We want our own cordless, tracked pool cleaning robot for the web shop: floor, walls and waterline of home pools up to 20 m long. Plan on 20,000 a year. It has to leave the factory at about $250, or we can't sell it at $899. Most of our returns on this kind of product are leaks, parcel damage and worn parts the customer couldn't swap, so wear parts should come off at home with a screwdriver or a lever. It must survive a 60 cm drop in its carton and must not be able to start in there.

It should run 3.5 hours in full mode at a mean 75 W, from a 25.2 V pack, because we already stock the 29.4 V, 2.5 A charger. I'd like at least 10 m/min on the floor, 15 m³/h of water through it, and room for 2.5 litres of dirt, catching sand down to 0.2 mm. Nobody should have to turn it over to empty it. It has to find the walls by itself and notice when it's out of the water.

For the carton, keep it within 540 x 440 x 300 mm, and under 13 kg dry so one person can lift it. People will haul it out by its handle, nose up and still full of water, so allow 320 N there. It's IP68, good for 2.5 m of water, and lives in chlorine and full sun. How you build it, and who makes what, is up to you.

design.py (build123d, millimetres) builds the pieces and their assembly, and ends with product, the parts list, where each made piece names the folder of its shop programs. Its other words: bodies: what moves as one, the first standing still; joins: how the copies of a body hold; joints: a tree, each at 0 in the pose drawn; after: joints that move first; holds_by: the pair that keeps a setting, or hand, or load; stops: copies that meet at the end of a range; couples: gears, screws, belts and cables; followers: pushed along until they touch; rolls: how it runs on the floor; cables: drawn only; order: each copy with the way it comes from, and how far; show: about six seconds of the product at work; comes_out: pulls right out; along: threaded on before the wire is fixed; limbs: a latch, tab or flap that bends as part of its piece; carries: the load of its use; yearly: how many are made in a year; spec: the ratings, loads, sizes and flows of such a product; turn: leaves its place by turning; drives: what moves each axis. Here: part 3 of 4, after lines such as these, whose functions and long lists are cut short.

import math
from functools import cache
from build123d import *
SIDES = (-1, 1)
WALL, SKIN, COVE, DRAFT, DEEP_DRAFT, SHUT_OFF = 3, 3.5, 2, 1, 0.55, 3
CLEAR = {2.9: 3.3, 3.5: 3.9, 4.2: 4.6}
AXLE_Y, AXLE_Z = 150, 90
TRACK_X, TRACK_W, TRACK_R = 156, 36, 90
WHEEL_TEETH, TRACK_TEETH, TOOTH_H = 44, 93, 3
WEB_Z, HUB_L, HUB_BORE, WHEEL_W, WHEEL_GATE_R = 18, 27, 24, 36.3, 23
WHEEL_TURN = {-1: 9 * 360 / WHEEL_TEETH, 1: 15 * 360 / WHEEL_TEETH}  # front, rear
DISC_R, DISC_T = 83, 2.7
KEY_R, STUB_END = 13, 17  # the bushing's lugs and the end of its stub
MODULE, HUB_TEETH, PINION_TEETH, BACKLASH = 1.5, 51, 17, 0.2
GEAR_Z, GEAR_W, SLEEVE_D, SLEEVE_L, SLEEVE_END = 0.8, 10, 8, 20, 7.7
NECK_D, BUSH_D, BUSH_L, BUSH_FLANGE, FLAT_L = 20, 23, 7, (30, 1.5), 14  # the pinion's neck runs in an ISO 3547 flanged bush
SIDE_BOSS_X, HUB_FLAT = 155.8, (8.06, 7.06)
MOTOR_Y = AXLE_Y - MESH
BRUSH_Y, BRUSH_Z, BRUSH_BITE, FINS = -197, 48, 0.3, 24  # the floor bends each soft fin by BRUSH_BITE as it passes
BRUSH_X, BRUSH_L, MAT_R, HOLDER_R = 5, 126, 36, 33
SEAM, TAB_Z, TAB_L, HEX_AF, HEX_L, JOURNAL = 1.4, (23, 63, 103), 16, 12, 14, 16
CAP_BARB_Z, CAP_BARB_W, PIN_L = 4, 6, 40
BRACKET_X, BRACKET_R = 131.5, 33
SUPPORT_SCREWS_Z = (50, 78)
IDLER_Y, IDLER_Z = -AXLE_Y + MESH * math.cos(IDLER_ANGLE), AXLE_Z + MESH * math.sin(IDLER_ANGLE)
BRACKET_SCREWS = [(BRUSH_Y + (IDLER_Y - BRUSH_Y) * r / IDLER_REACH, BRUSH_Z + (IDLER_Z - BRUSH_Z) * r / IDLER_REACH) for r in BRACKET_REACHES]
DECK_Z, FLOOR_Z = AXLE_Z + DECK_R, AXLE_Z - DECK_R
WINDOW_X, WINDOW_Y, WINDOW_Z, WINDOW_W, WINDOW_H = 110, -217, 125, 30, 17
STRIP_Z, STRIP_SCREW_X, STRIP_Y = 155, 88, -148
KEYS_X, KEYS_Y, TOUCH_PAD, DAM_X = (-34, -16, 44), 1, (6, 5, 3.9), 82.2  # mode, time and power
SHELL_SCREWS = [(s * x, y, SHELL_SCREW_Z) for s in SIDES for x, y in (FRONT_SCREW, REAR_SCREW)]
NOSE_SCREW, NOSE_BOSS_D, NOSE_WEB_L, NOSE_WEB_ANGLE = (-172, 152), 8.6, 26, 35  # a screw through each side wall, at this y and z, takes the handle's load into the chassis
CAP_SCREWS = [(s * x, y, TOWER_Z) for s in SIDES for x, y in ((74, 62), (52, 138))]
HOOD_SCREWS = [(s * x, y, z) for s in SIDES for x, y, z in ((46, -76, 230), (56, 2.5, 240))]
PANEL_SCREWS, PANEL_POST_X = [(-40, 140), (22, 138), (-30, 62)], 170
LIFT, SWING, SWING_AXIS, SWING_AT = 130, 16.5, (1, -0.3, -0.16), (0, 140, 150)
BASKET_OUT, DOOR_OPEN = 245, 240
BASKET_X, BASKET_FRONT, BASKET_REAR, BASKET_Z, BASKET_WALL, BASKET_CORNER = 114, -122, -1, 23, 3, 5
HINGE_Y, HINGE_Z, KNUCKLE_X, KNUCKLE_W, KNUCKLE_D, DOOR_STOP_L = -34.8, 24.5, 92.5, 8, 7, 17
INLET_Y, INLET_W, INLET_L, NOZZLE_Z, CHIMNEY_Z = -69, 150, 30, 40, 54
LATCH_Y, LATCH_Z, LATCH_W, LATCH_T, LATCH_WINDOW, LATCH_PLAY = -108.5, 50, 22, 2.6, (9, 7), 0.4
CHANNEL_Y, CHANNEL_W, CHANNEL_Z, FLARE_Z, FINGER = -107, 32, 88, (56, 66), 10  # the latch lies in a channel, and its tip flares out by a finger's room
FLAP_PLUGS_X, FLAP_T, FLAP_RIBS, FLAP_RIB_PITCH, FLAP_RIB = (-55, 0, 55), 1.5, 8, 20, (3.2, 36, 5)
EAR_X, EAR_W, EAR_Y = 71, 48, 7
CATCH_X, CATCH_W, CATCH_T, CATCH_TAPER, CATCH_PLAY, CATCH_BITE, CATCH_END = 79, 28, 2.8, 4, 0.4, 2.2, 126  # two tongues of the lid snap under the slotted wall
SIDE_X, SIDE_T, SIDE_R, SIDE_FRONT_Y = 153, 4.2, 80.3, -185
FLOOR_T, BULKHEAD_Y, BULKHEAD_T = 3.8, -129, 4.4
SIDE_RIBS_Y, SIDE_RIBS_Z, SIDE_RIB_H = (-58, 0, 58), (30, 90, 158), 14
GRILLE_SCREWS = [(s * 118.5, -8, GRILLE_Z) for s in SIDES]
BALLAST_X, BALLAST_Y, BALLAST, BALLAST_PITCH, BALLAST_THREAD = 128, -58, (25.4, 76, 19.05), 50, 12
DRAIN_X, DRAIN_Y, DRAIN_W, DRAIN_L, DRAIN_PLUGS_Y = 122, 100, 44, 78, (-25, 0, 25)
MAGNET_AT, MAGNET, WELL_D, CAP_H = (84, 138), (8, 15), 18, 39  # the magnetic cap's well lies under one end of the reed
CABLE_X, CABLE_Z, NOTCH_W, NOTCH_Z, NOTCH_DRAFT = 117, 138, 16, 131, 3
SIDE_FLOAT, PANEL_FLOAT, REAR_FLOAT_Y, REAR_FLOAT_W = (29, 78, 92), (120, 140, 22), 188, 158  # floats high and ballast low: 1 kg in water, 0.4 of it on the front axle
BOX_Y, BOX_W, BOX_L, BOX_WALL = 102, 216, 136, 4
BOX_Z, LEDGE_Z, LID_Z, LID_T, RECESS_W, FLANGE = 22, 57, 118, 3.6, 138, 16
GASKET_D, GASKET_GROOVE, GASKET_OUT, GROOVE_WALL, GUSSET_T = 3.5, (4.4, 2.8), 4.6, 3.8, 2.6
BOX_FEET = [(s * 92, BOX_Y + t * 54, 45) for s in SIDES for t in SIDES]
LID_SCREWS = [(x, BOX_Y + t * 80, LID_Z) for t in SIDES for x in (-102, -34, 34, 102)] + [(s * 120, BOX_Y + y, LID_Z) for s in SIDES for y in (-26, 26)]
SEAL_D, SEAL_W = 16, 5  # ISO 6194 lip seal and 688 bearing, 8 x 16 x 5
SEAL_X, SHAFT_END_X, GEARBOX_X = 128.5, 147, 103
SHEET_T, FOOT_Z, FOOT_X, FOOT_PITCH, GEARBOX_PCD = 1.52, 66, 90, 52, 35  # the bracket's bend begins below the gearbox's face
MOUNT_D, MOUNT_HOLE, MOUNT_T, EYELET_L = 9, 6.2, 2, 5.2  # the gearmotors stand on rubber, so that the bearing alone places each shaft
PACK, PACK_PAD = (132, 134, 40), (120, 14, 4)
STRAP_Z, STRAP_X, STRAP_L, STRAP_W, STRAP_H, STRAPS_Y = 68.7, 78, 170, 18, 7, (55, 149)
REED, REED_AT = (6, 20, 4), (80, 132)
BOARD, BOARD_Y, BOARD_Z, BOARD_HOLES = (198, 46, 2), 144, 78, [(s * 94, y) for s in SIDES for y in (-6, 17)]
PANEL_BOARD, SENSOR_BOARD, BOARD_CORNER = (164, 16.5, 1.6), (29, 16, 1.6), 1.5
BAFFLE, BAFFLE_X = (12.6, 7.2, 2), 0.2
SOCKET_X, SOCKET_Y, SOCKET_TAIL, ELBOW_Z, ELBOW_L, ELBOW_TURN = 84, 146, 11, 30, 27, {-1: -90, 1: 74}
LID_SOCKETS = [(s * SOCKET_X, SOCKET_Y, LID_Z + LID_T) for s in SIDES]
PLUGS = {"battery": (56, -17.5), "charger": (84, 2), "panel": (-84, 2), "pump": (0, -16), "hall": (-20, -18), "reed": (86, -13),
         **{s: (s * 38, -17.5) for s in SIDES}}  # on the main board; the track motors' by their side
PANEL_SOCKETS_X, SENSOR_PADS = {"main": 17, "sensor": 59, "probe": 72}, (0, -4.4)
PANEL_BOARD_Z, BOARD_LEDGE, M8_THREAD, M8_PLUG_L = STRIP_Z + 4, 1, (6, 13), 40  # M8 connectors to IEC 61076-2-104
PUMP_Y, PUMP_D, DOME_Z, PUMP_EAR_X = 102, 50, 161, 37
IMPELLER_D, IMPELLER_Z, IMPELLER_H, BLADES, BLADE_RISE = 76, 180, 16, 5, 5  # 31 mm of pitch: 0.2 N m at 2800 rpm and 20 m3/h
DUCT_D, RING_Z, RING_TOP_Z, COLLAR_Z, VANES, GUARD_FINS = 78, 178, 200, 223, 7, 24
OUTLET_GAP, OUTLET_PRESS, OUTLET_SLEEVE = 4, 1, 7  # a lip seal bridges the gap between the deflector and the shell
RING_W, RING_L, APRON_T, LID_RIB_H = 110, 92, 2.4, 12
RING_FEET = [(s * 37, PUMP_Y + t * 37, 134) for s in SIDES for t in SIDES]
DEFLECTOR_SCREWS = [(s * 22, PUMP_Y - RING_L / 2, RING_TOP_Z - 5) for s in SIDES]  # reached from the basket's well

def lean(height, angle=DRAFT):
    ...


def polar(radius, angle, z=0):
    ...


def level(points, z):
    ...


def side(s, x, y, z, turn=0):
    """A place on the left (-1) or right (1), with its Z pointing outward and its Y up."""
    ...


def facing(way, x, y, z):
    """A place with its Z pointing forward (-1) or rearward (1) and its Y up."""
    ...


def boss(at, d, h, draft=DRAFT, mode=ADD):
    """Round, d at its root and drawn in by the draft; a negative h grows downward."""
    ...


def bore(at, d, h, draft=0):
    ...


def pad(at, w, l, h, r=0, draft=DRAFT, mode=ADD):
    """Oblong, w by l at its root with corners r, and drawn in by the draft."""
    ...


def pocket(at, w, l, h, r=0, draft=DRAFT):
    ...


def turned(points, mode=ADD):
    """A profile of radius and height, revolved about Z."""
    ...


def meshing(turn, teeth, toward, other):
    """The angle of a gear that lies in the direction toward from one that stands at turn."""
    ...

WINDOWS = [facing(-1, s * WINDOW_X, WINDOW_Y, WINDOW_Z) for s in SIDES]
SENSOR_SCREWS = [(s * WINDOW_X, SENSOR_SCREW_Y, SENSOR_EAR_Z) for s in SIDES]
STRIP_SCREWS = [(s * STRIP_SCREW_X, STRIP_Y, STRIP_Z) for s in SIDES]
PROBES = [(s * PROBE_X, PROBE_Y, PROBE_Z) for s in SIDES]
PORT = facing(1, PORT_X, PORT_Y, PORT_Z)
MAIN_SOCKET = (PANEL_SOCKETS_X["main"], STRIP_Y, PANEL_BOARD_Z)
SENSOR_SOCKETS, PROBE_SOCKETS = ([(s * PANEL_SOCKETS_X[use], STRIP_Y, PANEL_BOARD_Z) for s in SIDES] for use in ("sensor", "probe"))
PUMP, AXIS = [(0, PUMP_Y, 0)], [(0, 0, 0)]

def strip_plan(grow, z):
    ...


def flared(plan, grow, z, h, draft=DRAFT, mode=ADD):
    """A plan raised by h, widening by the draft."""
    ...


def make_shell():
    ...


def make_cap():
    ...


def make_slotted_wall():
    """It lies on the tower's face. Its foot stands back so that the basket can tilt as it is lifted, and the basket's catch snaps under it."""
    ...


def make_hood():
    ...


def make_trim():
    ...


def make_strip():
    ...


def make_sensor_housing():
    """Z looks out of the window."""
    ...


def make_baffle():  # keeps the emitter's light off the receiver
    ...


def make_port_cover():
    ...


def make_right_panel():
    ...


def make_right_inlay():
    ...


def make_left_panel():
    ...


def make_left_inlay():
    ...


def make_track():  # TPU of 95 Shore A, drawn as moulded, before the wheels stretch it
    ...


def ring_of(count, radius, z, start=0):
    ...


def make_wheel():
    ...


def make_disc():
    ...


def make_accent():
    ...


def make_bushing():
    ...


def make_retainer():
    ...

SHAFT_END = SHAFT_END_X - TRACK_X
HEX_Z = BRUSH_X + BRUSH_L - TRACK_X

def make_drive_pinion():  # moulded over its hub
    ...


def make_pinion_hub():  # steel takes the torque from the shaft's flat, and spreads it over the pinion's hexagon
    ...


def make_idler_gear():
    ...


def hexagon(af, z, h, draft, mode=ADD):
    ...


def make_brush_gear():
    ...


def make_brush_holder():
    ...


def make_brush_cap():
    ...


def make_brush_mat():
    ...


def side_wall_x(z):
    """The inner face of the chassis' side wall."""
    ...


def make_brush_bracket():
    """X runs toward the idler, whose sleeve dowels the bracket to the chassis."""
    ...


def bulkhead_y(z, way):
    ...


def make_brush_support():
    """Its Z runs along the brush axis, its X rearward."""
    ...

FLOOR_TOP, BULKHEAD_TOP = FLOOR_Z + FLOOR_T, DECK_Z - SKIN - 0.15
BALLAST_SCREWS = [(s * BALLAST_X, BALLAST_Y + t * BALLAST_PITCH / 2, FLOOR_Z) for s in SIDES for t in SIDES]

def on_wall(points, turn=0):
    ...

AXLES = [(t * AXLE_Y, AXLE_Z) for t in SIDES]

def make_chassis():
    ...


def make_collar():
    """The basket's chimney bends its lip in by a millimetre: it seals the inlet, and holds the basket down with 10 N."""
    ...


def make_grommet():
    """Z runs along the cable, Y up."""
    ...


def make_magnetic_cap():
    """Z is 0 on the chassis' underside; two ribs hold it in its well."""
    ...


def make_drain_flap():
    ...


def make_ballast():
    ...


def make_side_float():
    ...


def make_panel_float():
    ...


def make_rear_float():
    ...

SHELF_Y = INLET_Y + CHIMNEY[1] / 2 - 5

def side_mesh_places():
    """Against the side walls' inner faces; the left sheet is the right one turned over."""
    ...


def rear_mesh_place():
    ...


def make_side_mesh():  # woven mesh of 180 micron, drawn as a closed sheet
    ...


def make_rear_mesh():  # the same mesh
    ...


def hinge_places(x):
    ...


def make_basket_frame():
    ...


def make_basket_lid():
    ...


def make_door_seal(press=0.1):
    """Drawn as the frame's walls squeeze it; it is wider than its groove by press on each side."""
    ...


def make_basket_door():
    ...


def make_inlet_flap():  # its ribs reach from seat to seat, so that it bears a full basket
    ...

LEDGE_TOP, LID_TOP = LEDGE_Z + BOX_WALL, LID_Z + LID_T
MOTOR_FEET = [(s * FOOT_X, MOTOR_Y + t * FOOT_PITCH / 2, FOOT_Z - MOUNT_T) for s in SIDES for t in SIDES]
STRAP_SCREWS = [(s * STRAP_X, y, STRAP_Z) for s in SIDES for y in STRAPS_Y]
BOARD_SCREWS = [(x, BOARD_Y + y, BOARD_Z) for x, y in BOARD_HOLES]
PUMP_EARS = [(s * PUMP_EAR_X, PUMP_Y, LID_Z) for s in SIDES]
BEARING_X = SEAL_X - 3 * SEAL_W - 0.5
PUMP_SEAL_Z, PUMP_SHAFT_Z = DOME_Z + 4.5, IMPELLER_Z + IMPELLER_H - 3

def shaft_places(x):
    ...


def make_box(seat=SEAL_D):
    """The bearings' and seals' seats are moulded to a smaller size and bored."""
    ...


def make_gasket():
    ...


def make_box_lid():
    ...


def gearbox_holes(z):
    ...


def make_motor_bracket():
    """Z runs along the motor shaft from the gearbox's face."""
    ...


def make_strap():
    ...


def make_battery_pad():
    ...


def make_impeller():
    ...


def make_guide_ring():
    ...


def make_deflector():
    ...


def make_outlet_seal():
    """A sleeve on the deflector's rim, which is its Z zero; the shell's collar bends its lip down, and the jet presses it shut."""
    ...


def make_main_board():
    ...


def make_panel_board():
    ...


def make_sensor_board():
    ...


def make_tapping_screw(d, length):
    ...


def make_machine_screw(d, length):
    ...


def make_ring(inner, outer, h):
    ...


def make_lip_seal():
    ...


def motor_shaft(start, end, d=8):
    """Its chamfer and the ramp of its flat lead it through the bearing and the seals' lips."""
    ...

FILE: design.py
def make_pinion_bush():
    """Z is 0 at its flange's outer face."""
    wide, thick = BUSH_FLANGE
    with BuildPart() as bush:
        turned([(NECK_D / 2 + 0.04, -BUSH_L), (BUSH_D / 2 - 0.4, -BUSH_L), (BUSH_D / 2 + 0.02, 0.8 - BUSH_L), (BUSH_D / 2 + 0.02, -thick), (wide / 2, -thick), (wide / 2, 0),
                (NECK_D / 2 + 0.5, 0), (NECK_D / 2 + 0.04, -0.5)])
    return bush.part


def make_mount():
    with BuildPart() as mount:
        top = MOUNT_T + SHEET_T
        turned([(2, 0), (MOUNT_D / 2, 0), (MOUNT_D / 2, MOUNT_T), (MOUNT_HOLE / 2, MOUNT_T), (MOUNT_HOLE / 2, top), (MOUNT_D / 2, top), (MOUNT_D / 2, top + MOUNT_T), (2, top + MOUNT_T)])
    return mount.part


def make_eyelet():
    with BuildPart() as eyelet:
        turned([(1.55, 0), (2, 0), (2, EYELET_L), (4, EYELET_L), (4, EYELET_L + 0.5), (1.55, EYELET_L + 0.5)])
    return eyelet.part


def make_gearmotor():
    with BuildPart() as case:
        turned([(0, -82), (17, -82), (18, -75), (20.6, -75), (20.6, -36), (21, -36), (21, 0), (12.5, 0), (12.5, 2), (4.03, 2), (4.03, -15), (0, -15)])
        bore(gearbox_holes(0), 4, -9)
    return case.part


def make_gearmotor_shaft():
    return motor_shaft(-15, SHAFT_END_X - GEARBOX_X, 7.98)  # 8 f7: the bearing slides on by hand


def make_pump_motor():
    """Z is 0 at its mounting ears."""
    top = DOME_Z - LID_Z - 0.3
    with BuildPart() as case:
        turned([(0, -5), (PUMP_D / 2, -5), (PUMP_D / 2, top - 1), (PUMP_D / 2 - 1, top), (7, top), (7, top + 2), (4.03, top + 2), (4.03, 2), (0, 2)])
        pad(AXIS, 2 * PUMP_EAR_X + 12, 16, -3, 6, 0)
        bore([(s * PUMP_EAR_X, 0, 0) for s in SIDES], CLEAR[3.5], -3)
    return case.part


def make_pump_shaft():
    return motor_shaft(2, PUMP_SHAFT_Z - LID_Z)


def make_gap_pad():  # drawn as squeezed between the pump motor and its dome
    with BuildPart() as wrap:
        turned([(PUMP_D / 2, 2), *[(PUMP_D / 2 + 1 - lean(z, DEEP_DRAFT), z) for z in (2, 40)], (PUMP_D / 2, 40)])
    return wrap.part


def make_block(size, r):
    with BuildPart() as block:
        pad(AXIS, *size, r, 0)
    return block.part


def make_battery():
    with BuildPart() as pack:
        pad(AXIS, *PACK, 6, 0)
        fillet(pack.edges().filter_by(Plane.XY), 3)
    return pack.part


def make_lid_socket():
    with BuildPart() as socket:
        hexagon(17, 0, 4, 0)
        boss(level(AXIS, -SOCKET_TAIL), 12, SOCKET_TAIL + 13, 0)
        bore(level(AXIS, 13), 8.4, -7)
    return socket.part


def make_lid_plug():
    """It stands on the lid like its socket, and its cable leaves along X."""
    with BuildPart() as plug:
        turned([(6, 5), (9, 5), (9, 16), (10, 16), (10, ELBOW_Z + 7), (7, ELBOW_Z + 10), (0, ELBOW_Z + 10), (0, 13), (6, 13)])
        boss([side(1, 0, 0, ELBOW_Z)], 17, ELBOW_L, 0)
    return plug.part


def make_thin_nut():
    with BuildPart() as nut:
        hexagon(18, 0, 6, 0)
        bore(AXIS, 12, 6)
    return nut.part


def make_socket():
    with BuildPart() as socket:
        turned([(0, -SOCKET_TAIL), (6, -SOCKET_TAIL), (6, 0), (9, 0), (9, 3), (7, 3), (7, 4), (6.4, 4.4), (6.4, 5.4), (7, 5.4), (7, 8.4), (6.4, 9), (5, 9), (5, 2), (0, 2)])
        boss(ring_of(2, 2.2, 2), 1.6, 5, 0)
    return socket.part


def make_panel_socket():
    """Z points away from the board."""
    start, end = M8_THREAD
    with BuildPart() as socket:
        turned([(0, 0), (5, 0), (5, 4.5), (4, 4.5), (4, end), (2.9, end), (2.9, start), (0, start)])
    return socket.part


def make_panel_plug():
    start, end = M8_THREAD
    with BuildPart() as plug:
        turned([(4, start), (5, start), (5, 16), (4.5, 17), (4.5, M8_PLUG_L - 8), (3.2, M8_PLUG_L), (0, M8_PLUG_L), (0, end), (4, end)])
    return plug.part


def make_probe():
    with BuildPart() as probe:
        turned([(0, -16), (1.5, -16), (1.5, -6), (5, -6), (5, 0), (3.85, 0), (3.85, 8), (3.4, 9), (0, 9)])
    return probe.part


def make_pin(d, length):
    with BuildPart() as pin:
        boss(AXIS, d, length, 0)
        chamfer(pin.edges().filter_by(GeomType.CIRCLE), 0.1 * d)
    return pin.part


def make_panel_potting():
    with BuildPart() as resin:
        flared(strip_plan, -2.11, STRIP_Z + 0.5, PANEL_BOARD_Z + PANEL_BOARD[2] - STRIP_Z - 0.5, -DEEP_DRAFT)
        pad([(0, STRIP_Y, STRIP_Z)], 2 * DAM_X, 30, 8, 0, 0, Mode.INTERSECT)
        pocket([(0, STRIP_Y, PANEL_BOARD_Z)], *PANEL_BOARD, BOARD_CORNER, 0)
        bore([MAIN_SOCKET, *SENSOR_SOCKETS, *PROBE_SOCKETS], 10, -4)
    return resin.part


def make_sensor_potting():
    with BuildPart() as resin:
        pad([(0, 0, -16)], 31, 18, 7 - SENSOR_BOARD[2], 0.8)
    return resin.part


# ---------------------------------------------------------------- places

HAND = {-1: "left", 1: "right"}
WHEELS = [(s, t) for s in SIDES for t in SIDES]  # side, then front (-1) or rear (1)
SWING_CENTRE = Vector(SWING_AT) + Vector(0, 0, LIFT)
HELD = Pos(SWING_CENTRE) * Location((0, 0, 0), SWING_AXIS, SWING) * Pos(-Vector(SWING_AT))
PACK_PADS = [*[Location((0, y, STRAP_Z), (180, 0, 0)) for y in STRAPS_Y], *[side(s, PACK[0] / 2, BOX_Y, BOX_Z + BOX_WALL + PACK[2] / 2) for s in SIDES]]
ELBOWS = {s: Pos(at) * Rot(0, 0, ELBOW_TURN[s]) for s, at in zip(SIDES, LID_SOCKETS)}


def bearing(s, a, b):
    return math.degrees(math.atan2(b[1] - a[1], s * (b[0] - a[0])))


def wheel_turn(s, t):
    """The track has an odd number of teeth, so its two wheels stand half a tooth apart."""
    return WHEEL_TURN[t] - (s * t > 0) * 180 / WHEEL_TEETH


def wheel_place(s, t, z=0):
    return side(s, TRACK_X + z, t * AXLE_Y, AXLE_Z, wheel_turn(s, t))


def axle_place(s, t, z=0):
    return side(s, TRACK_X + z, t * AXLE_Y, AXLE_Z)


def pinion_place(s, z=0):
    return side(s, TRACK_X + z, MOTOR_Y, AXLE_Z, meshing(wheel_turn(s, 1), HUB_TEETH, bearing(s, AXLES[1], (MOTOR_Y, AXLE_Z)), PINION_TEETH))


def idler_turn(s):
    return meshing(wheel_turn(s, -1), HUB_TEETH, bearing(s, AXLES[0], (IDLER_Y, IDLER_Z)), PINION_TEETH)


def idler_place(s, z=0):
    return side(s, TRACK_X + z, IDLER_Y, IDLER_Z, idler_turn(s))


def brush_place(s, z=0):
    return side(s, TRACK_X + z, BRUSH_Y, BRUSH_Z, meshing(idler_turn(s), PINION_TEETH, bearing(s, (IDLER_Y, IDLER_Z), (BRUSH_Y, BRUSH_Z)), PINION_TEETH))


def from_above(points, through):
    return [Pos(x, y, z + through) for x, y, z in points]


def from_below(points, through):
    return [Location((x, y, z - through), (180, 0, 0)) for x, y, z in points]


if __name__ == "__main__":
    wheel, disc, accent, bushing, retainer, track = make_wheel(), make_disc(), make_accent(), make_bushing(), make_retainer(), make_track()
    small, short, medium = make_tapping_screw(2.9, 9.5), make_tapping_screw(3.5, 13), make_tapping_screw(3.5, 16)
    stout = {length: make_tapping_screw(4.2, length) for length in (13, 19, 32)}
    panel_socket, panel_plug, mount, eyelet = make_panel_socket(), make_panel_plug(), make_mount(), make_eyelet()
    m4_short, m4, seal, nut = make_machine_screw(4, 8), make_machine_screw(4, 12), make_lip_seal(), make_thin_nut()
    lid_socket, lid_plug, touch_pad = make_lid_socket(), make_lid_plug(), make_block(TOUCH_PAD, 0.5)
    gearmotor, shaft, probe, sensor_board, resin = make_gearmotor(), make_gearmotor_shaft(), make_probe(), make_sensor_board(), make_sensor_potting()
    outer_ring, inner_ring, washer, hinge_pin = make_ring(11, SEAL_D, SEAL_W), make_ring(8, 10.6, SEAL_W), make_ring(5.3, 10, 1), make_pin(3, 16)
    roller = BRUSH_X - TRACK_X
    assembly = Compound(children=[
        Pos() * make_chassis(),  # Chassis-1
        Pos() * make_shell(),  # Shell-1
        Pos() * make_cap(),  # Tower cap-1
        Pos() * make_slotted_wall(),  # Slotted wall-1
        *[p * stout[19] for p in from_below(SHELL_SCREWS, WALL)],  # Shell screw
        *[p * stout[13] for p in on_wall([NOSE_SCREW])],  # Nose screw
        *[p * short for p in from_below(CAP_SCREWS, SKIN)],  # Cap screw
        *[p * short for p in from_above(GRILLE_SCREWS, WALL)],  # Wall screw
        side(-1, TRACK_X, 0, AXLE_Z) * make_left_panel(),  # Left panel-1
        side(1, TRACK_X, 0, AXLE_Z) * make_right_panel(),  # Right panel-1
        side(-1, TRACK_X, 0, AXLE_Z) * make_left_inlay(),  # Left inlay-1
        side(1, TRACK_X, 0, AXLE_Z) * make_right_inlay(),  # Right inlay-1
        *[side(-s, -side_wall_x(z - 4), y, z) * stout[32] for s in SIDES for y, z in PANEL_SCREWS],  # Panel screw
        *[Pos(s * DRAIN_X, DRAIN_Y, FLOOR_Z) * Rot(0, 0, 90 - 90 * s) * make_drain_flap() for s in SIDES],  # Drain flap
        *[Pos(s * BALLAST_X, BALLAST_Y, FLOOR_TOP) * make_ballast() for s in SIDES],  # Ballast bar
        *[p * m4 for p in from_below(BALLAST_SCREWS, 0)],  # Ballast screw
        *[Pos(s * BALLAST_X, BALLAST_Y, FLOOR_TOP + BALLAST[2]) * make_side_float() for s in SIDES],  # Side float
        Pos() * make_rear_float(),  # Rear float-1
        Pos(0, INLET_Y, FLOOR_TOP) * make_collar(),  # Inlet collar-1

        *[side(1, s * (SIDE_X + SIDE_RIB_H) - PANEL_FLOAT[2] * (s < 0), 0, AXLE_Z) * make_panel_float() for s in SIDES],  # Panel float
        facing(1, -CABLE_X, BULKHEAD_Y, CABLE_Z) * make_grommet(),  # Grommet-1
        Pos(*MAGNET_AT, FLOOR_Z) * make_magnetic_cap(),  # Magnetic cap-1
        Pos(*MAGNET_AT, FLOOR_Z + CAP_H - MAGNET[1]) * make_pin(*MAGNET),  # Magnet-1

        *[side(s, TRACK_X, 0, AXLE_Z) * track for s in SIDES],  # Track
        *[wheel_place(s, t) * wheel for s, t in WHEELS],  # Wheel
        *[wheel_place(s, t, WHEEL_W) * disc for s, t in WHEELS],  # Wheel disc
        *[wheel_place(s, t, WHEEL_W + DISC_T) * accent for s, t in WHEELS],  # Accent
        *[axle_place(s, t) * bushing for s, t in WHEELS],  # Bushing
        *[axle_place(s, t) * retainer for s, t in WHEELS],  # Retainer
        *[axle_place(s, t, STUB_END + 2.7) * stout[19] for s, t in WHEELS],  # Wheel screw
        *[p * make_pinion_bush() for p in shaft_places(SIDE_BOSS_X)],  # Pinion bush
        *[pinion_place(s, SHAFT_END - FLAT_L) * make_pinion_hub() for s in SIDES],  # Pinion hub
        *[pinion_place(s) * make_drive_pinion() for s in SIDES],  # Drive pinion
        *[pinion_place(s, SHAFT_END + 3) * m4 for s in SIDES],  # Pinion screw
        *[idler_place(s) * make_idler_gear() for s in SIDES],  # Idler gear
        *[idler_place(s, SLEEVE_END - SLEEVE_L) * make_ring(4.3, SLEEVE_D, SLEEVE_L) for s in SIDES],  # Idler sleeve
        *[idler_place(s, SLEEVE_END) * washer for s in SIDES],  # Idler washer
        *[idler_place(s, SLEEVE_END + 1) * stout[32] for s in SIDES],  # Idler screw

        *[brush_place(s) * make_brush_gear() for s in SIDES],  # Brush gear
        *[brush_place(s, HEX_Z - HEX_L + 3) * medium for s in SIDES],  # Brush screw
        *[brush_place(s, roller) * make_brush_holder() for s in SIDES],  # Brush holder
        *[brush_place(s, roller) * make_brush_cap() for s in SIDES],  # Brush cap
        *[brush_place(s, roller) * make_brush_mat() for s in SIDES],  # Brush mat
        *[side(s, BRACKET_X, BRUSH_Y, BRUSH_Z, bearing(s, (BRUSH_Y, BRUSH_Z), (IDLER_Y, IDLER_Z))) * make_brush_bracket() for s in SIDES],  # Brush bracket
        *[p * medium for p in on_wall(BRACKET_SCREWS)],  # Bracket screw
        side(1, 0, BRUSH_Y, BRUSH_Z) * make_brush_support(),  # Brush support-1
        side(1, -PIN_L / 2, BRUSH_Y, BRUSH_Z) * make_pin(6, PIN_L),  # Brush pin-1
        *[facing(1, 0, bulkhead_y(z - 3, 1), z) * medium for z in SUPPORT_SCREWS_Z],  # Support screw

        Pos() * make_box(),  # Motor box-1
        Pos(0, BOX_Y, LID_Z - GASKET_GROOVE[1]) * make_gasket(),  # Gasket-1
        Pos() * make_box_lid(),  # Box lid-1
        *[p * medium for p in from_above(LID_SCREWS, LID_T)],  # Lid screw
        *[p * stout[13] for p in from_below(BOX_FEET, WALL)],  # Box screw
        Pos(0, BOX_Y, BOX_Z + BOX_WALL) * make_battery(),  # Battery-1
        *[Pos(0, y, STRAP_Z) * make_strap() for y in STRAPS_Y],  # Battery strap
        *[p * make_battery_pad() for p in PACK_PADS],  # Battery pad
        *[p * small for p in from_above(STRAP_SCREWS, SHEET_T)],  # Strap screw
        *[p * gearmotor for p in shaft_places(GEARBOX_X)],  # Gearmotor
        *[pinion_place(s, GEARBOX_X - TRACK_X) * shaft for s in SIDES],  # Gearmotor shaft
        *[p * make_motor_bracket() for p in shaft_places(GEARBOX_X)],  # Motor bracket
        *[p * hole * m4_short for p in shaft_places(GEARBOX_X) for hole in gearbox_holes(SHEET_T)],  # Gearbox screw
        *[p * mount for p in from_above(MOTOR_FEET, 0)],  # Foot grommet
        *[p * eyelet for p in from_above(MOTOR_FEET, 0)],  # Foot eyelet
        *[p * make_tapping_screw(2.9, 13) for p in from_above(MOTOR_FEET, EYELET_L + 0.5)],  # Foot screw
        *[p * outer_ring for p in shaft_places(BEARING_X)],  # Bearing outer ring
        *[p * inner_ring for p in shaft_places(BEARING_X)],  # Bearing inner ring
        *[p * Pos(0, 0, k * SEAL_W) * seal for p in shaft_places(BEARING_X) for k in (1, 2)],  # Drive seal
        *[Pos(0, PUMP_Y, PUMP_SEAL_Z + k * SEAL_W) * seal for k in (0, 1)],  # Pump seal
        Pos(0, BOARD_Y, BOARD_Z) * make_main_board(),  # Main board-1
        *[p * small for p in from_above(BOARD_SCREWS, BOARD[2])],  # Board screw
        Pos(95.5, 52, LEDGE_TOP) * make_block((20, 26, 15), 5),  # Desiccant-1
        Pos(*REED_AT, LEDGE_TOP) * make_block(REED, 1),  # Reed switch-1
        *[p * lid_socket for p in ELBOWS.values()],  # Lid socket
        *[p * nut for p in from_below(LID_SOCKETS, LID_T)],  # Lid nut
        *[p * lid_plug for p in ELBOWS.values()],  # Lid plug

        Pos(0, PUMP_Y, LID_Z) * make_pump_motor(),  # Pump motor-1
        Pos(0, PUMP_Y, LID_Z) * make_pump_shaft(),  # Pump shaft-1
        Pos(0, PUMP_Y, LID_Z) * make_gap_pad(),  # Gap pad-1
        *[p * short for p in from_below(PUMP_EARS, 3)],  # Pump screw
        Pos(0, PUMP_Y, IMPELLER_Z) * make_impeller(),  # Impeller-1
        Pos(0, PUMP_Y, IMPELLER_Z + IMPELLER_H) * m4,  # Impeller screw-1
        Pos() * make_guide_ring(),  # Guide ring-1
        *[p * short for p in from_above(RING_FEET, WALL)],  # Ring screw
        Pos() * make_deflector(),  # Deflector-1
        Pos(0, PUMP_Y, COLLAR_Z - OUTLET_GAP) * make_outlet_seal(),  # Outlet seal-1
        *[facing(-1, x, y - APRON_T, z) * small for x, y, z in DEFLECTOR_SCREWS],  # Deflector screw

        Pos() * make_strip(),  # Control strip-1
        Pos(0, STRIP_Y, PANEL_BOARD_Z) * make_panel_board(),  # Panel board-1
        *[Pos(x, STRIP_Y + KEYS_Y, PANEL_BOARD_Z + PANEL_BOARD[2]) * touch_pad for x in KEYS_X],  # Touch pad
        *[p * panel_socket for p in from_below([MAIN_SOCKET, *SENSOR_SOCKETS], 0)],  # Panel socket
        *[p * panel_plug for p in from_below([MAIN_SOCKET, *SENSOR_SOCKETS], 0)],  # Panel plug
        *[p * panel_socket for p in from_below(PROBE_SOCKETS, 0)],  # Probe socket
        *[p * panel_plug for p in from_below(PROBE_SOCKETS, 0)],  # Probe plug
        Pos() * make_panel_potting(),  # Panel potting-1
        *[p * small for p in from_below(STRIP_SCREWS, WALL)],  # Strip screw
        *[p * make_sensor_housing() for p in WINDOWS],  # Sensor housing
        *[p * Pos(0, 0, -9 - SENSOR_BOARD[2]) * sensor_board for p in WINDOWS],  # Sensor board
        *[p * side(1, BAFFLE_X, 0, BAFFLE[1] / 2 - 9) * make_baffle() for p in WINDOWS],  # Light baffle
        *[p * resin for p in WINDOWS],  # Sensor potting
        *[p * small for p in from_below(SENSOR_SCREWS, 1.98)],  # Sensor screw
        *[p * probe for p in from_above(PROBES, 0)],  # Water probe
        PORT * make_socket(),  # Charging socket-1
        PORT * Pos(0, 0, -FLOOR_T - 6.2) * nut,  # Socket nut-1
        PORT * Pos(0, 0, 3) * make_port_cover(),  # Port cover-1

        HELD * make_basket_frame(),  # Basket frame-1
        *[HELD * p * make_side_mesh() for p in side_mesh_places()],  # Side mesh
        HELD * rear_mesh_place() * make_rear_mesh(),  # Rear mesh-1
        HELD * make_basket_lid(),  # Basket lid-1
        HELD * make_hood(),  # Hood-1
        HELD * make_trim(),  # Arc trim-1
        *[HELD * p * small for p in from_below(HOOD_SCREWS, 2.5)],  # Hood screw
        HELD * make_basket_door(),  # Basket door-1
        HELD * make_door_seal(),  # Door seal-1
        *[HELD * p * hinge_pin for p in hinge_places(KNUCKLE_X + KNUCKLE_W - 16)],  # Hinge pin
        HELD * Location((0, INLET_Y, CHIMNEY_Z), (180, 0, 0)) * make_inlet_flap(),  # Inlet flap-1
    ])


# ---------------------------------------------------------------- the product

WHITE, BLACK, GREY = "#e9e9e6 plastic", "#17181a plastic", "#2b2d30 plastic"
X_WAY, Y_WAY, Z_WAY = [1, 0, 0], [0, 1, 0], [0, 0, 1]
DOWN, AHEAD = [0, 0, -1], [0, -1, 0]
NUMBER = {-1: 1, 1: 2}


def made(material, finish, **more):
    return {"material": material, "finish": finish, **more}


def screw(name):
    return {"bought": name, "material": "stainless steel 316", "finish": "stainless steel"}


def thread(male, d, pitch, start, end):
    return {"male": male, "d": d, "pitch": pitch, "from": list(start), "to": list(end)}


def copies(name, *numbers):
    return [f"{name}-{k}" for k in numbers]


def every(name, count):
    return copies(name, *range(1, count + 1))


def of_side(name, s, count=1):
    return copies(name, *range(1 + count * (s > 0), 1 + count * (1 + (s > 0))))


def one(name, s):
    return f"{name}-{NUMBER[s]}"


def at_wheel(name, s, t):
    return f"{name}-{WHEELS.index((s, t)) + 1}"


def put(what, way=None, travel=40, **more):
    return {"put": [what] if isinstance(what, str) else what, **({"from": way, "travel": travel} if way else {}), **more}


def group(name, *steps):
    return {"group": name, "steps": list(steps)}


def shaft_thread(end):
    return [thread(False, 4, 0.7, (0, 0, end), (0, 0, end - 12))]


GEARMOTOR = "42 mm planetary gear motor 24 V 12 W, 90:1, 64 rpm, 1.1 N m, Hall encoder, stainless shaft"
PUMP_MOTOR = "50 mm brushless pump motor 24 V 70 W, 2800 rpm, Hall sensors, two ball bearings, stainless shaft"
LIP_SEAL = {"bought": "radial lip seal 8 x 16 x 5", "material": "rubber FKM", "finish": "brown rubber", "grams": 1.5}
POTTING = {"bought": "polyurethane potting resin", "material": "resin", "finish": "black plastic"}

made_pieces = {
    "Chassis": made("ABS", GREY), "Shell": made("ASA", WHITE), "Tower cap": made("ASA", BLACK), "Slotted wall": made("ASA", WHITE),
    "Left panel": made("ASA", WHITE), "Right panel": made("ASA", WHITE), "Left inlay": made("ASA", BLACK), "Right inlay": made("ASA", BLACK),
    "Drain flap": made("silicone", "black rubber"), "Grommet": made("rubber EPDM", "black rubber"), "Inlet collar": made("rubber EPDM", "black rubber"),
    "Magnetic cap": made("silicone", "black rubber"), "Outlet seal": made("rubber EPDM", "black rubber"), "Pinion hub": made("sintered stainless steel", "stainless steel"),
    **{f"{where} float": made("foam", "black foam") for where in ("Side", "Rear", "Panel")},
    "Ballast bar": made("stainless steel 316", "stainless steel", threads=[thread(False, 4, 0.7, (0, t * BALLAST_PITCH / 2, 0), (0, t * BALLAST_PITCH / 2, BALLAST_THREAD)) for t in SIDES]),
    "Track": made("TPU", "black rubber"), "Wheel": made("PP-GF30", GREY), "Wheel disc": made("ASA", WHITE), "Accent": made("ASA", BLACK),
    "Bushing": made("acetal (POM)", WHITE), "Retainer": made("acetal (POM)", GREY), "Drive pinion": made("acetal (POM)", WHITE),
    "Idler gear": made("acetal (POM)", WHITE), "Brush gear": made("acetal (POM)", BLACK), "Brush holder": made("ABS", BLACK), "Brush cap": made("acetal (POM)", BLACK),
    "Brush mat": made("rubber EPDM", "black rubber"), "Brush bracket": made("PP-GF30", BLACK), "Brush support": made("PP-GF30", BLACK),
    "Motor box": made("PC-ABS V0", GREY), "Gasket": made("rubber EPDM", "black rubber"), "Box lid": made("PC-ABS V0", GREY),
    "Battery strap": made("galvanised steel DX51D", "zinc steel"), "Battery pad": made("foam", "black foam"), "Motor bracket": made("galvanised steel DX51D", "zinc steel"),
    "Main board": made("FR4", "green plastic"), "Panel board": made("FR4", "green plastic"), "Sensor board": made("FR4", "green plastic"),
    "Impeller": made("PP-GF30", BLACK), "Guide ring": made("ABS", GREY), "Deflector": made("ABS", GREY),
    "Control strip": made("PC", "#17181a translucent plastic"), "Sensor housing": made("PC", BLACK), "Light baffle": made("foam", "black foam"), "Port cover": made("silicone", "black rubber"),
    "Basket frame": made("PP", BLACK), "Side mesh": made("fabric", "light grey fabric"), "Rear mesh": made("fabric", "light grey fabric"),
    "Basket lid": made("PP", BLACK), "Hood": made("PC", "#23262b plastic"), "Arc trim": made("PC", "#e0703a plastic"),
    "Basket door": made("PP", BLACK), "Door seal": made("foam", "black foam"), "Inlet flap": made("silicone", "grey rubber"),
}

bought_pieces = {
    **{f"{use} screw": screw("TAPPING 2.9x9.5") for use in ("Strap", "Board", "Deflector", "Strip", "Sensor", "Hood")},
    **{f"{use} screw": screw("TAPPING 3.5x13") for use in ("Cap", "Wall", "Pump", "Ring")},
    **{f"{use} screw": screw("TAPPING 3.5x16") for use in ("Brush", "Bracket", "Support", "Lid")},
    **{f"{use} screw": screw(f"TAPPING 4.2x{length}") for use, length in (("Box", 13), ("Nose", 13), ("Shell", 19), ("Wheel", 19), ("Panel", 32), ("Idler", 32))},
    **{f"{use} screw": screw(f"ISO7045 M4x{length} with locking patch") for use, length in (("Gearbox", 8), ("Ballast", 12), ("Pinion", 12), ("Impeller", 12))},
    "Idler washer": screw("ISO7089 M5"), "Brush pin": screw("ISO2338 6x40"), "Hinge pin": {**screw("half-length grooved pin ISO 8741, 3 x 16"), "grams": 1},
    "Foot screw": screw("TAPPING 2.9x13"), "Idler sleeve": {**screw("stainless spacer sleeve 8 x 4.3 x 20"), "grams": 5.7},
    "Pinion bush": {"bought": "flanged plain bearing 20 x 23 x 7, for use under water", "material": "acetal (POM)", "finish": "grey plastic", "grams": 1.6},
    "Foot grommet": {"bought": "anti-vibration grommet 9 x 4, for a 6.2 hole in 1.5 sheet", "material": "rubber EPDM", "finish": "black rubber", "grams": 0.3},
    "Foot eyelet": {"bought": "flanged brass eyelet 4 x 3.1 x 5.2", "material": "brass C260", "finish": "brass", "grams": 0.4},
    "Magnet": {"bought": "neodymium rod magnet 8 x 15, N42, plastic-coated", "finish": "black plastic", "grams": 5.5},
    "Lid nut": screw("ISO4035 M12x1.5"), "Socket nut": screw("ISO4035 M12x1.5"),
    "Bearing outer ring": {"bought": "BEARING 688"}, "Bearing inner ring": {"bought": "BEARING 688"}, "Drive seal": LIP_SEAL, "Pump seal": LIP_SEAL,
    "Gearmotor": {"bought": GEARMOTOR, "finish": "zinc steel", "grams": 520,
                  "threads": [thread(False, 4, 0.7, polar(GEARBOX_PCD / 2, a), polar(GEARBOX_PCD / 2, a, -9)) for a in range(45, 360, 90)]},
    "Gearmotor shaft": {"bought": GEARMOTOR, "material": "stainless steel 316", "finish": "stainless steel", "grams": 22, "threads": shaft_thread(SHAFT_END_X - GEARBOX_X)},
    "Pump motor": {"bought": PUMP_MOTOR, "finish": "aluminium", "grams": 480},
    "Pump shaft": {"bought": PUMP_MOTOR, "material": "stainless steel 316", "finish": "stainless steel", "grams": 28, "threads": shaft_thread(PUMP_SHAFT_Z - LID_Z)},
    "Battery": {"bought": "lithium-ion battery pack 25.2 V 14 Ah, 7S4P 18650, with protection board, fuse and thermistor", "finish": "blue plastic", "grams": 1500},
    "Desiccant": {"bought": "silica gel bag 10 g", "finish": "white paper", "grams": 10},
    "Reed switch": {"bought": "encased reed switch, normally closed, 100 V 0.25 A, with lead and PH plug", "finish": "black plastic", "grams": 3},
    "Gap pad": {"bought": "thermal gap pad 1 mm, 3 W/m K", "material": "silicone", "finish": "grey rubber", "grams": 16},
    "Touch pad": {"bought": "self-adhesive conductive foam pad 6 x 5, 5.5 high before it is squeezed", "material": "foam", "finish": "grey fabric", "grams": 0.1},
    "Lid socket": {"bought": "IP68 four-pole M12 panel connector, 4 A, potted, with EPDM face seal and lead", "finish": "black plastic", "grams": 12,
                   "threads": [thread(True, 12, 1.5, (0, 0, 0), (0, 0, -SOCKET_TAIL)), thread(True, 12, 1, (0, 0, 5), (0, 0, 13))]},
    "Lid plug": {"bought": "IP68 four-pole M12 angled cable plug, 4 A, with cable gland", "finish": "black plastic", "grams": 22, "threads": [thread(False, 12, 1, (0, 0, 5), (0, 0, 13))]},
    "Charging socket": {"bought": "IP68 two-pin charging socket M12x1.5, 30 V 3 A, with overmoulded lead", "finish": "black plastic", "grams": 9, "threads": [thread(True, 12, 1.5, (0, 0, 0), (0, 0, -SOCKET_TAIL))]},
    **{f"{use} {half}": {"bought": f"IP68 {poles}-pole M8 {kind}, 3 A", "finish": "black plastic", "grams": grams, "threads": [thread(half == "socket", 8, 1, *[(0, 0, z) for z in M8_THREAD])]}
       for use, poles in (("Panel", "four"), ("Probe", "three")) for half, kind, grams in (("socket", "board connector, sealed for potting", 3), ("plug", "overmoulded cable plug", 6))},
    "Water probe": {"bought": "potted water sensor probe 3.3 V, stainless electrodes", "finish": "stainless steel", "grams": 4},
    "Panel potting": {**POTTING, "grams": 14}, "Sensor potting": {**POTTING, "grams": 3},
}


def held(point):
    return list((HELD * Pos(*point)).position)


def held_way(way):
    return list(Vector(way).rotate(Axis((0, 0, 0), SWING_AXIS), SWING))


def wheel_name(s, t):
    return f"{HAND[s]} {'drive' if t > 0 else 'front'} wheel"


def hinge(name, at, axis=X_WAY, on="frame", **more):
    return {"name": name, "type": "hinge", "on": on, "moves": name, "at": list(at), "axis": axis, **more}


def side_steps(s):
    out = [s, 0, 0]
    return [group(f"{HAND[s]} pinion", put(one("Drive pinion", s)), put(one("Pinion hub", s), [-s, 0, 0], 20)),  # the hub lies in the pinion's mould
            put(f"@{HAND[s]} pinion", out, 45), put(one("Pinion screw", s), out),
            put(one("Brush gear", s), out, 60), put(one("Brush screw", s), out, 70),
            put(one("Idler gear", s), out), put(one("Idler washer", s), out), put(one("Idler screw", s), out),
            *[put(of_side(name, s, 2), out, 50) for name in ("Bushing", "Wheel", "Retainer", "Wheel screw")],
            put(one("Track", s), in_place="opened"),  # it is endless, and is stretched over the wheels
            *[step for t in SIDES for step in (group(f"{wheel_name(s, t)} cover", put(at_wheel("Wheel disc", s, t)), put(at_wheel("Accent", s, t), out)), put(f"@{wheel_name(s, t)} cover", out))]]


def motor_steps(s):
    """The bearing and the seals go over the shaft from outside, onto the housing's shoulder, before the feet are screwed down."""
    out = [s, 0, 0]
    return [group(f"{HAND[s]} motor", put([one("Gearmotor", s), one("Gearmotor shaft", s)]), put(one("Motor bracket", s), out, 60), put(of_side("Gearbox screw", s, 4), out),
                  put(of_side("Foot grommet", s, 2), Z_WAY, 15), put(of_side("Foot eyelet", s, 2), Z_WAY, 15)),
            put(f"@{HAND[s]} motor", path=[[0, 0, 2.3], [-s * (SHAFT_END_X - BOX_W / 2 + 0.5), 0, 0], [0, 0, 60]]),
            *[put(what, out) for what in ([one("Bearing outer ring", s), one("Bearing inner ring", s)], *of_side("Drive seal", s, 2))], put(of_side("Foot screw", s, 2), Z_WAY, 60)]


def roller_steps(s):
    return [group(f"{HAND[s]} roller", put(one("Brush holder", s)), put(one("Brush cap", s), [-s, 0, 0]), put(one("Brush mat", s), in_place="wound")), put(f"@{HAND[s]} roller", [s, 0, 0])]


def panel_steps(s):
    name = HAND[s].capitalize()
    return [put(one("Panel float", s), [s, 0, 0]), group(f"{HAND[s]} side", put(f"{name} panel-1"), put(f"{name} inlay-1", [s, 0, 0])), put(f"@{HAND[s]} side", [s, 0, 0]),
            put(of_side("Panel screw", s, 3), [-s, 0, 0])]


def sensor_steps(s):
    return [group(f"{HAND[s]} sensor", put(one("Sensor housing", s)), group(f"{HAND[s]} eye", put(one("Sensor board", s)), put(one("Light baffle", s), AHEAD)),
                  put(f"@{HAND[s]} eye", Y_WAY), put(one("Sensor potting", s), in_place="poured")),
            put(f"@{HAND[s]} sensor", path=[[0, 4, 0], [0, 0, -140]])]


order = [
    put("Chassis-1"), put(every("Drain flap", 2), DOWN, 15), *[put(one("Pinion bush", s), [s, 0, 0], 20) for s in SIDES], *panel_steps(-1), *panel_steps(1),
    put("Charging socket-1", Y_WAY), put("Socket nut-1", AHEAD, 15), put("Port cover-1", Y_WAY),
    group("brushes", put("Brush support-1"), put("Brush pin-1", X_WAY), *roller_steps(-1), *roller_steps(1)),
    put("@brushes", AHEAD, 70), put(every("Support screw", 2), Y_WAY), put(every("Brush bracket", 2), AHEAD, 90),
    *[put(what, [s, 0, 0]) for s in SIDES for what in (one("Idler sleeve", s), of_side("Bracket screw", s, 2))],
    put(every("Ballast bar", 2), Z_WAY, 160), put(every("Ballast screw", 4), DOWN), put(every("Side float", 2), Z_WAY, 160), put("Rear float-1", path=[[0, -20, 10], [0, 0, 140]]),
    put("Inlet collar-1", Z_WAY),
    group("motor unit", put("Motor box-1"),
          group("pack", put("Battery-1"), *[put(f"Battery pad-{2 + NUMBER[s]}", [s, 0, 0]) for s in SIDES]), put("@pack", Z_WAY, 100), put("Reed switch-1", Z_WAY, 60),
          *[step for k in (1, 2) for step in (group(f"strap {k}", put(f"Battery strap-{k}"), put(f"Battery pad-{k}", DOWN)), put(f"@strap {k}", Z_WAY, 60))],
          put(every("Strap screw", 4), Z_WAY, 60), *motor_steps(-1), *motor_steps(1),
          put("Main board-1", Z_WAY, 50), put(every("Board screw", 4), Z_WAY, 60), put("Desiccant-1", Z_WAY, 60), put("Gasket-1", Z_WAY),
          group("lid", put("Box lid-1"), put("Pump seal-1", Z_WAY), put("Pump seal-2", Z_WAY),
                group("pump", put(["Pump motor-1", "Pump shaft-1"]), put("Gap pad-1", in_place="wound")), put("@pump", DOWN, 90), put(every("Pump screw", 2), DOWN),
                put(every("Lid socket", 2), Z_WAY), put(every("Lid nut", 2), DOWN)),
          put("@lid", Z_WAY), put(every("Lid screw", 12), Z_WAY), put("Impeller-1", Z_WAY), put("Impeller screw-1", Z_WAY),
          put("Guide ring-1", Z_WAY, 80), put(every("Ring screw", 4), Z_WAY, 90)),
    put("@motor unit", Z_WAY, 160), put(every("Box screw", 4), DOWN, 50),
    group("magnetic cap", put("Magnetic cap-1"), put("Magnet-1", Z_WAY, 20)), put("@magnetic cap", DOWN, 50),
    group("top", put("Shell-1"), put("Tower cap-1", Z_WAY), put(every("Cap screw", 4), DOWN),
          group("panel", put("Control strip-1"), group("keys", put("Panel board-1"), put([*every("Panel socket", 3), *every("Probe socket", 2)], DOWN), put(every("Touch pad", 3), Z_WAY)),
                put("@keys", DOWN), put("Panel potting-1", in_place="poured")),
          put("@panel", Z_WAY), put(every("Strip screw", 2), DOWN), put(every("Water probe", 2), DOWN), *sensor_steps(-1), *sensor_steps(1), put(every("Sensor screw", 2), DOWN),
          put([*every("Panel plug", 3), *every("Probe plug", 2)], DOWN)),
    put(every("Lid plug", 2), Z_WAY), put("Grommet-1", Z_WAY),  # both in the open: the panel's lead is long enough for the shell to be held 220 above its place
    put("@top", Z_WAY, 220), put(every("Shell screw", 4), DOWN, 150), *[put(one("Nose screw", s), [s, 0, 0]) for s in SIDES], *side_steps(-1), *side_steps(1),
    group("outlet", put("Deflector-1"), put("Outlet seal-1", Z_WAY)), put("@outlet", AHEAD, 150), put(every("Deflector screw", 2), AHEAD),
    put("Slotted wall-1", Z_WAY, 160), put(every("Wall screw", 2), Z_WAY, 60),
    group("basket", put("Basket frame-1"), put([*every("Side mesh", 2), "Rear mesh-1"], in_place="poured"),  # the mesh lies in the frame's mould
          put("Basket lid-1", held_way(Z_WAY), 60),
          group("hood", put("Hood-1"), put("Arc trim-1", held_way(AHEAD))), put("@hood", held_way(Z_WAY), 70), put(every("Hood screw", 4), held_way(DOWN), 220),
          group("door", put("Basket door-1"), put("Door seal-1", held_way(Z_WAY)), put("Inlet flap-1", held_way(Z_WAY))), put("@door", held_way(DOWN), 50), *[put(one("Hinge pin", s), held_way([s, 0, 0]), 25) for s in SIDES]),
    put("@basket", Z_WAY, 200, turn={"at": list(SWING_CENTRE), "axis": list(SWING_AXIS), "angle": -SWING}),
]


def cable(d, *corners, finish="black rubber"):
    """A cable on the frame, bent to three diameters' radius at each corner."""
    points = [Vector(p) for p in corners]
    ways = [(b - a).normalized() for a, b in zip(points, points[1:])]
    through = [(points[0], ways[0])]
    for corner, before, after in zip(points[1:], ways, ways[1:]):
        turn, r = math.radians(before.get_angle(after)), 3.1 * d
        reach = r * math.tan(turn / 2)
        middle = corner + (after - before).normalized() * r * (1 / math.cos(turn / 2) - 1)
        through += [(corner - before * reach, before), (middle, (before + after).normalized()), (corner + after * reach, after)]
    through.append((points[-1], ways[-1]))
    return {"d": d, "finish": finish, "through": [["frame", *[[round(v, 3) for v in vector] for vector in pair]] for pair in through]}


def plug(name, z=BOARD_Z + BOARD[2]):
    return (PLUGS[name][0], BOARD_Y + PLUGS[name][1], z)


def elbow(s, beyond=0):
    return tuple((ELBOWS[s] * Pos(ELBOW_L + beyond, 0, ELBOW_Z)).position)


def under(socket, drop=0):
    """Where a lead leaves its plug on the panel."""
    return (*socket[:2], PANEL_BOARD_Z - M8_PLUG_L - drop)


OVER_MOTOR, MOTOR_LEAD_Z, PUMP_FOOT, ECHO_Z = LID_Z - 3.6, AXLE_Z + 16.5, LID_Z - 5, WINDOW_Z + SENSOR_PADS[1]
WHEEL_SPEED = 127
UPRIGHT = {"basket.turn": -SWING}

product = {
    "name": "Cordless tracked pool cleaner",
    "yearly": 20000,
    "pieces": {**{name: {"folder": name.lower().replace(" ", "_"), **piece} for name, piece in made_pieces.items()}, **bought_pieces},
    "bodies": {
        "frame": ["Chassis-1"],
        **{wheel_name(s, t): [at_wheel(name, s, t) for name in ("Wheel", "Wheel disc", "Accent")] for s, t in WHEELS},
        **{f"{HAND[s]} pinion": [one(name, s) for name in ("Gearmotor shaft", "Pinion hub", "Drive pinion", "Pinion screw", "Bearing inner ring")] for s in SIDES},
        **{f"{HAND[s]} idler": [one("Idler gear", s)] for s in SIDES},
        **{f"{HAND[s]} brush": [one(f"Brush {name}", s) for name in ("gear", "screw", "holder", "cap", "mat")] for s in SIDES},
        "impeller": ["Pump shaft-1", "Impeller-1", "Impeller screw-1"],
        "basket": ["Basket frame-1", *every("Side mesh", 2), "Rear mesh-1", "Basket lid-1", "Hood-1", "Arc trim-1", *every("Hood screw", 4), *every("Hinge pin", 2)],
        "door": ["Basket door-1", "Door seal-1", "Inlet flap-1"],
    },
    "joins": [
        *[[f"{name} inlay-1", f"{name} panel-1", "weld"] for name in ("Left", "Right")],
        *[join for k in range(1, 5) for join in ([f"Accent-{k}", f"Wheel disc-{k}", "weld"], [f"Wheel disc-{k}", f"Wheel-{k}", "snap"], [f"Drive seal-{k}", "Motor box-1", "press"],
                                                 [f"Foot grommet-{k}", f"Motor bracket-{(k + 1) // 2}", "snap"])],
        *[join for k in (1, 2) for join in (
            [f"Drain flap-{k}", "Chassis-1", "snap"], [f"Brush cap-{k}", f"Brush holder-{k}", "snap"], [f"Brush mat-{k}", f"Brush holder-{k}", "snap"],
            [f"Bearing inner ring-{k}", f"Gearmotor shaft-{k}", "glue"],  # a slip fit with epoxy retaining compound, so that nothing presses on the gearbox
            [f"Pinion bush-{k}", "Chassis-1", "press"], [f"Pinion hub-{k}", f"Drive pinion-{k}", "overmould"], [f"Pump seal-{k}", "Box lid-1", "press"], [f"Side float-{k}", f"Ballast bar-{k}", "glue"], [f"Panel float-{k}", "Chassis-1", "glue"],
            [f"Battery pad-{k}", f"Battery strap-{k}", "glue"], [f"Battery pad-{k + 2}", "Battery-1", "glue"],
            [f"Sensor potting-{k}", f"Sensor housing-{k}", "glue"], [f"Sensor potting-{k}", f"Sensor board-{k}", "glue"], [f"Light baffle-{k}", f"Sensor board-{k}", "glue"],
            [f"Water probe-{k}", "Shell-1", "glue"], [f"Side mesh-{k}", "Basket frame-1", "overmould"], [f"Hinge pin-{k}", "Basket frame-1", "press"])],
        *[[name, "Panel board-1", "glue"] for name in every("Touch pad", 3)], ["Gap pad-1", "Pump motor-1", "glue"], ["Inlet collar-1", "Chassis-1", "glue"],
        ["Reed switch-1", "Motor box-1", "glue"], ["Desiccant-1", "Motor box-1", "glue"], ["Panel potting-1", "Control strip-1", "glue"], ["Panel potting-1", "Panel board-1", "glue"],
        *[[name, "Panel board-1", "solder"] for name in (*every("Panel socket", 3), *every("Probe socket", 2))], ["Outlet seal-1", "Deflector-1", "press"],
        ["Magnet-1", "Magnetic cap-1", "press"], ["Magnetic cap-1", "Chassis-1", "press"],  # the cap is in for storage and service, and is pulled out before a run
        ["Port cover-1", "Charging socket-1", "snap"], ["Port cover-1", "Chassis-1", "snap"], ["Rear mesh-1", "Basket frame-1", "overmould"], ["Basket lid-1", "Basket frame-1", "weld"],
        ["Rear float-1", "Chassis-1", "glue"], ["Arc trim-1", "Hood-1", "weld"], ["Inlet flap-1", "Basket door-1", "snap"], ["Door seal-1", "Basket door-1", "press"],
    ],
    "joints": [
        *[hinge(wheel_name(s, t), (s * (TRACK_X + HUB_L / 2), t * AXLE_Y, AXLE_Z)) for s, t in WHEELS],
        *[hinge(f"{HAND[s]} {name}", (s * x, y, z)) for s in SIDES
          for name, x, y, z in (("pinion", BEARING_X, MOTOR_Y, AXLE_Z), ("idler", TRACK_X + GEAR_Z, IDLER_Y, IDLER_Z), ("brush", BRACKET_X, BRUSH_Y, BRUSH_Z))],
        hinge("impeller", (0, PUMP_Y, DOME_Z), Z_WAY),
        {"name": "basket", "type": "turn-slide", "on": "frame", "moves": "basket", "at": list(SWING_CENTRE), "axis": Z_WAY, "about": list(SWING_AXIS),
         "range": {"slide": [-LIFT, BASKET_OUT], "turn": [-SWING, 0]}, "after": UPRIGHT, "comes_out": True, "holds_by": "hand"},  # at home the catch and the inlet collar hold it
        hinge("door", held((0, HINGE_Y, HINGE_Z)), held_way(X_WAY), "basket", range=[0, DOOR_OPEN], after={**UPRIGHT, "basket.slide": BASKET_OUT, "latch": 7}, holds_by=["Basket door-1", "Basket frame-1"]),
    ],
    "limbs": [{"name": "latch", "of": "Basket door-1", "box": [[-LATCH_W / 2 - 1, CHANNEL_Y - FINGER - 3, BASKET_Z + 1], [LATCH_W / 2 + 1, LATCH_Y + 1, FLARE_Z[1] + 1]],
               "at": held((0, LATCH_Y - LATCH_T / 2, BASKET_Z + 1)), "axis": held_way(X_WAY), "range": [0, 7]},
              *[{"name": f"{HAND[s]} catch", "of": "Basket lid-1", "box": [[s * CATCH_X - CATCH_W, EAR_Y - CATCH_T - 1, CATCH_END - 1], [s * CATCH_X + CATCH_W, EAR_Y + 5, DECK_Z - 1]],
                 "at": held((s * CATCH_X, EAR_Y - CATCH_T / 2, DECK_Z - 1)), "axis": held_way([-1, 0, 0]), "range": [0, 5]} for s in SIDES],
              {"name": "flap", "of": "Inlet flap-1", "box": [[-INLET_W, INLET_Y - SHELF_Y + 4, -FLAP_T - FLAP_RIB[2] - 1], [INLET_W, INLET_L, 1]],
               "at": held((0, SHELF_Y - 4, CHIMNEY_Z + FLAP_T / 2)), "axis": held_way([-1, 0, 0]), "range": [0, 60]}],
    "followers": [{"joint": f"{HAND[s]} catch", "between": [f"{HAND[s]} catch", "Slotted wall-1"], "toward": -1} for s in SIDES],
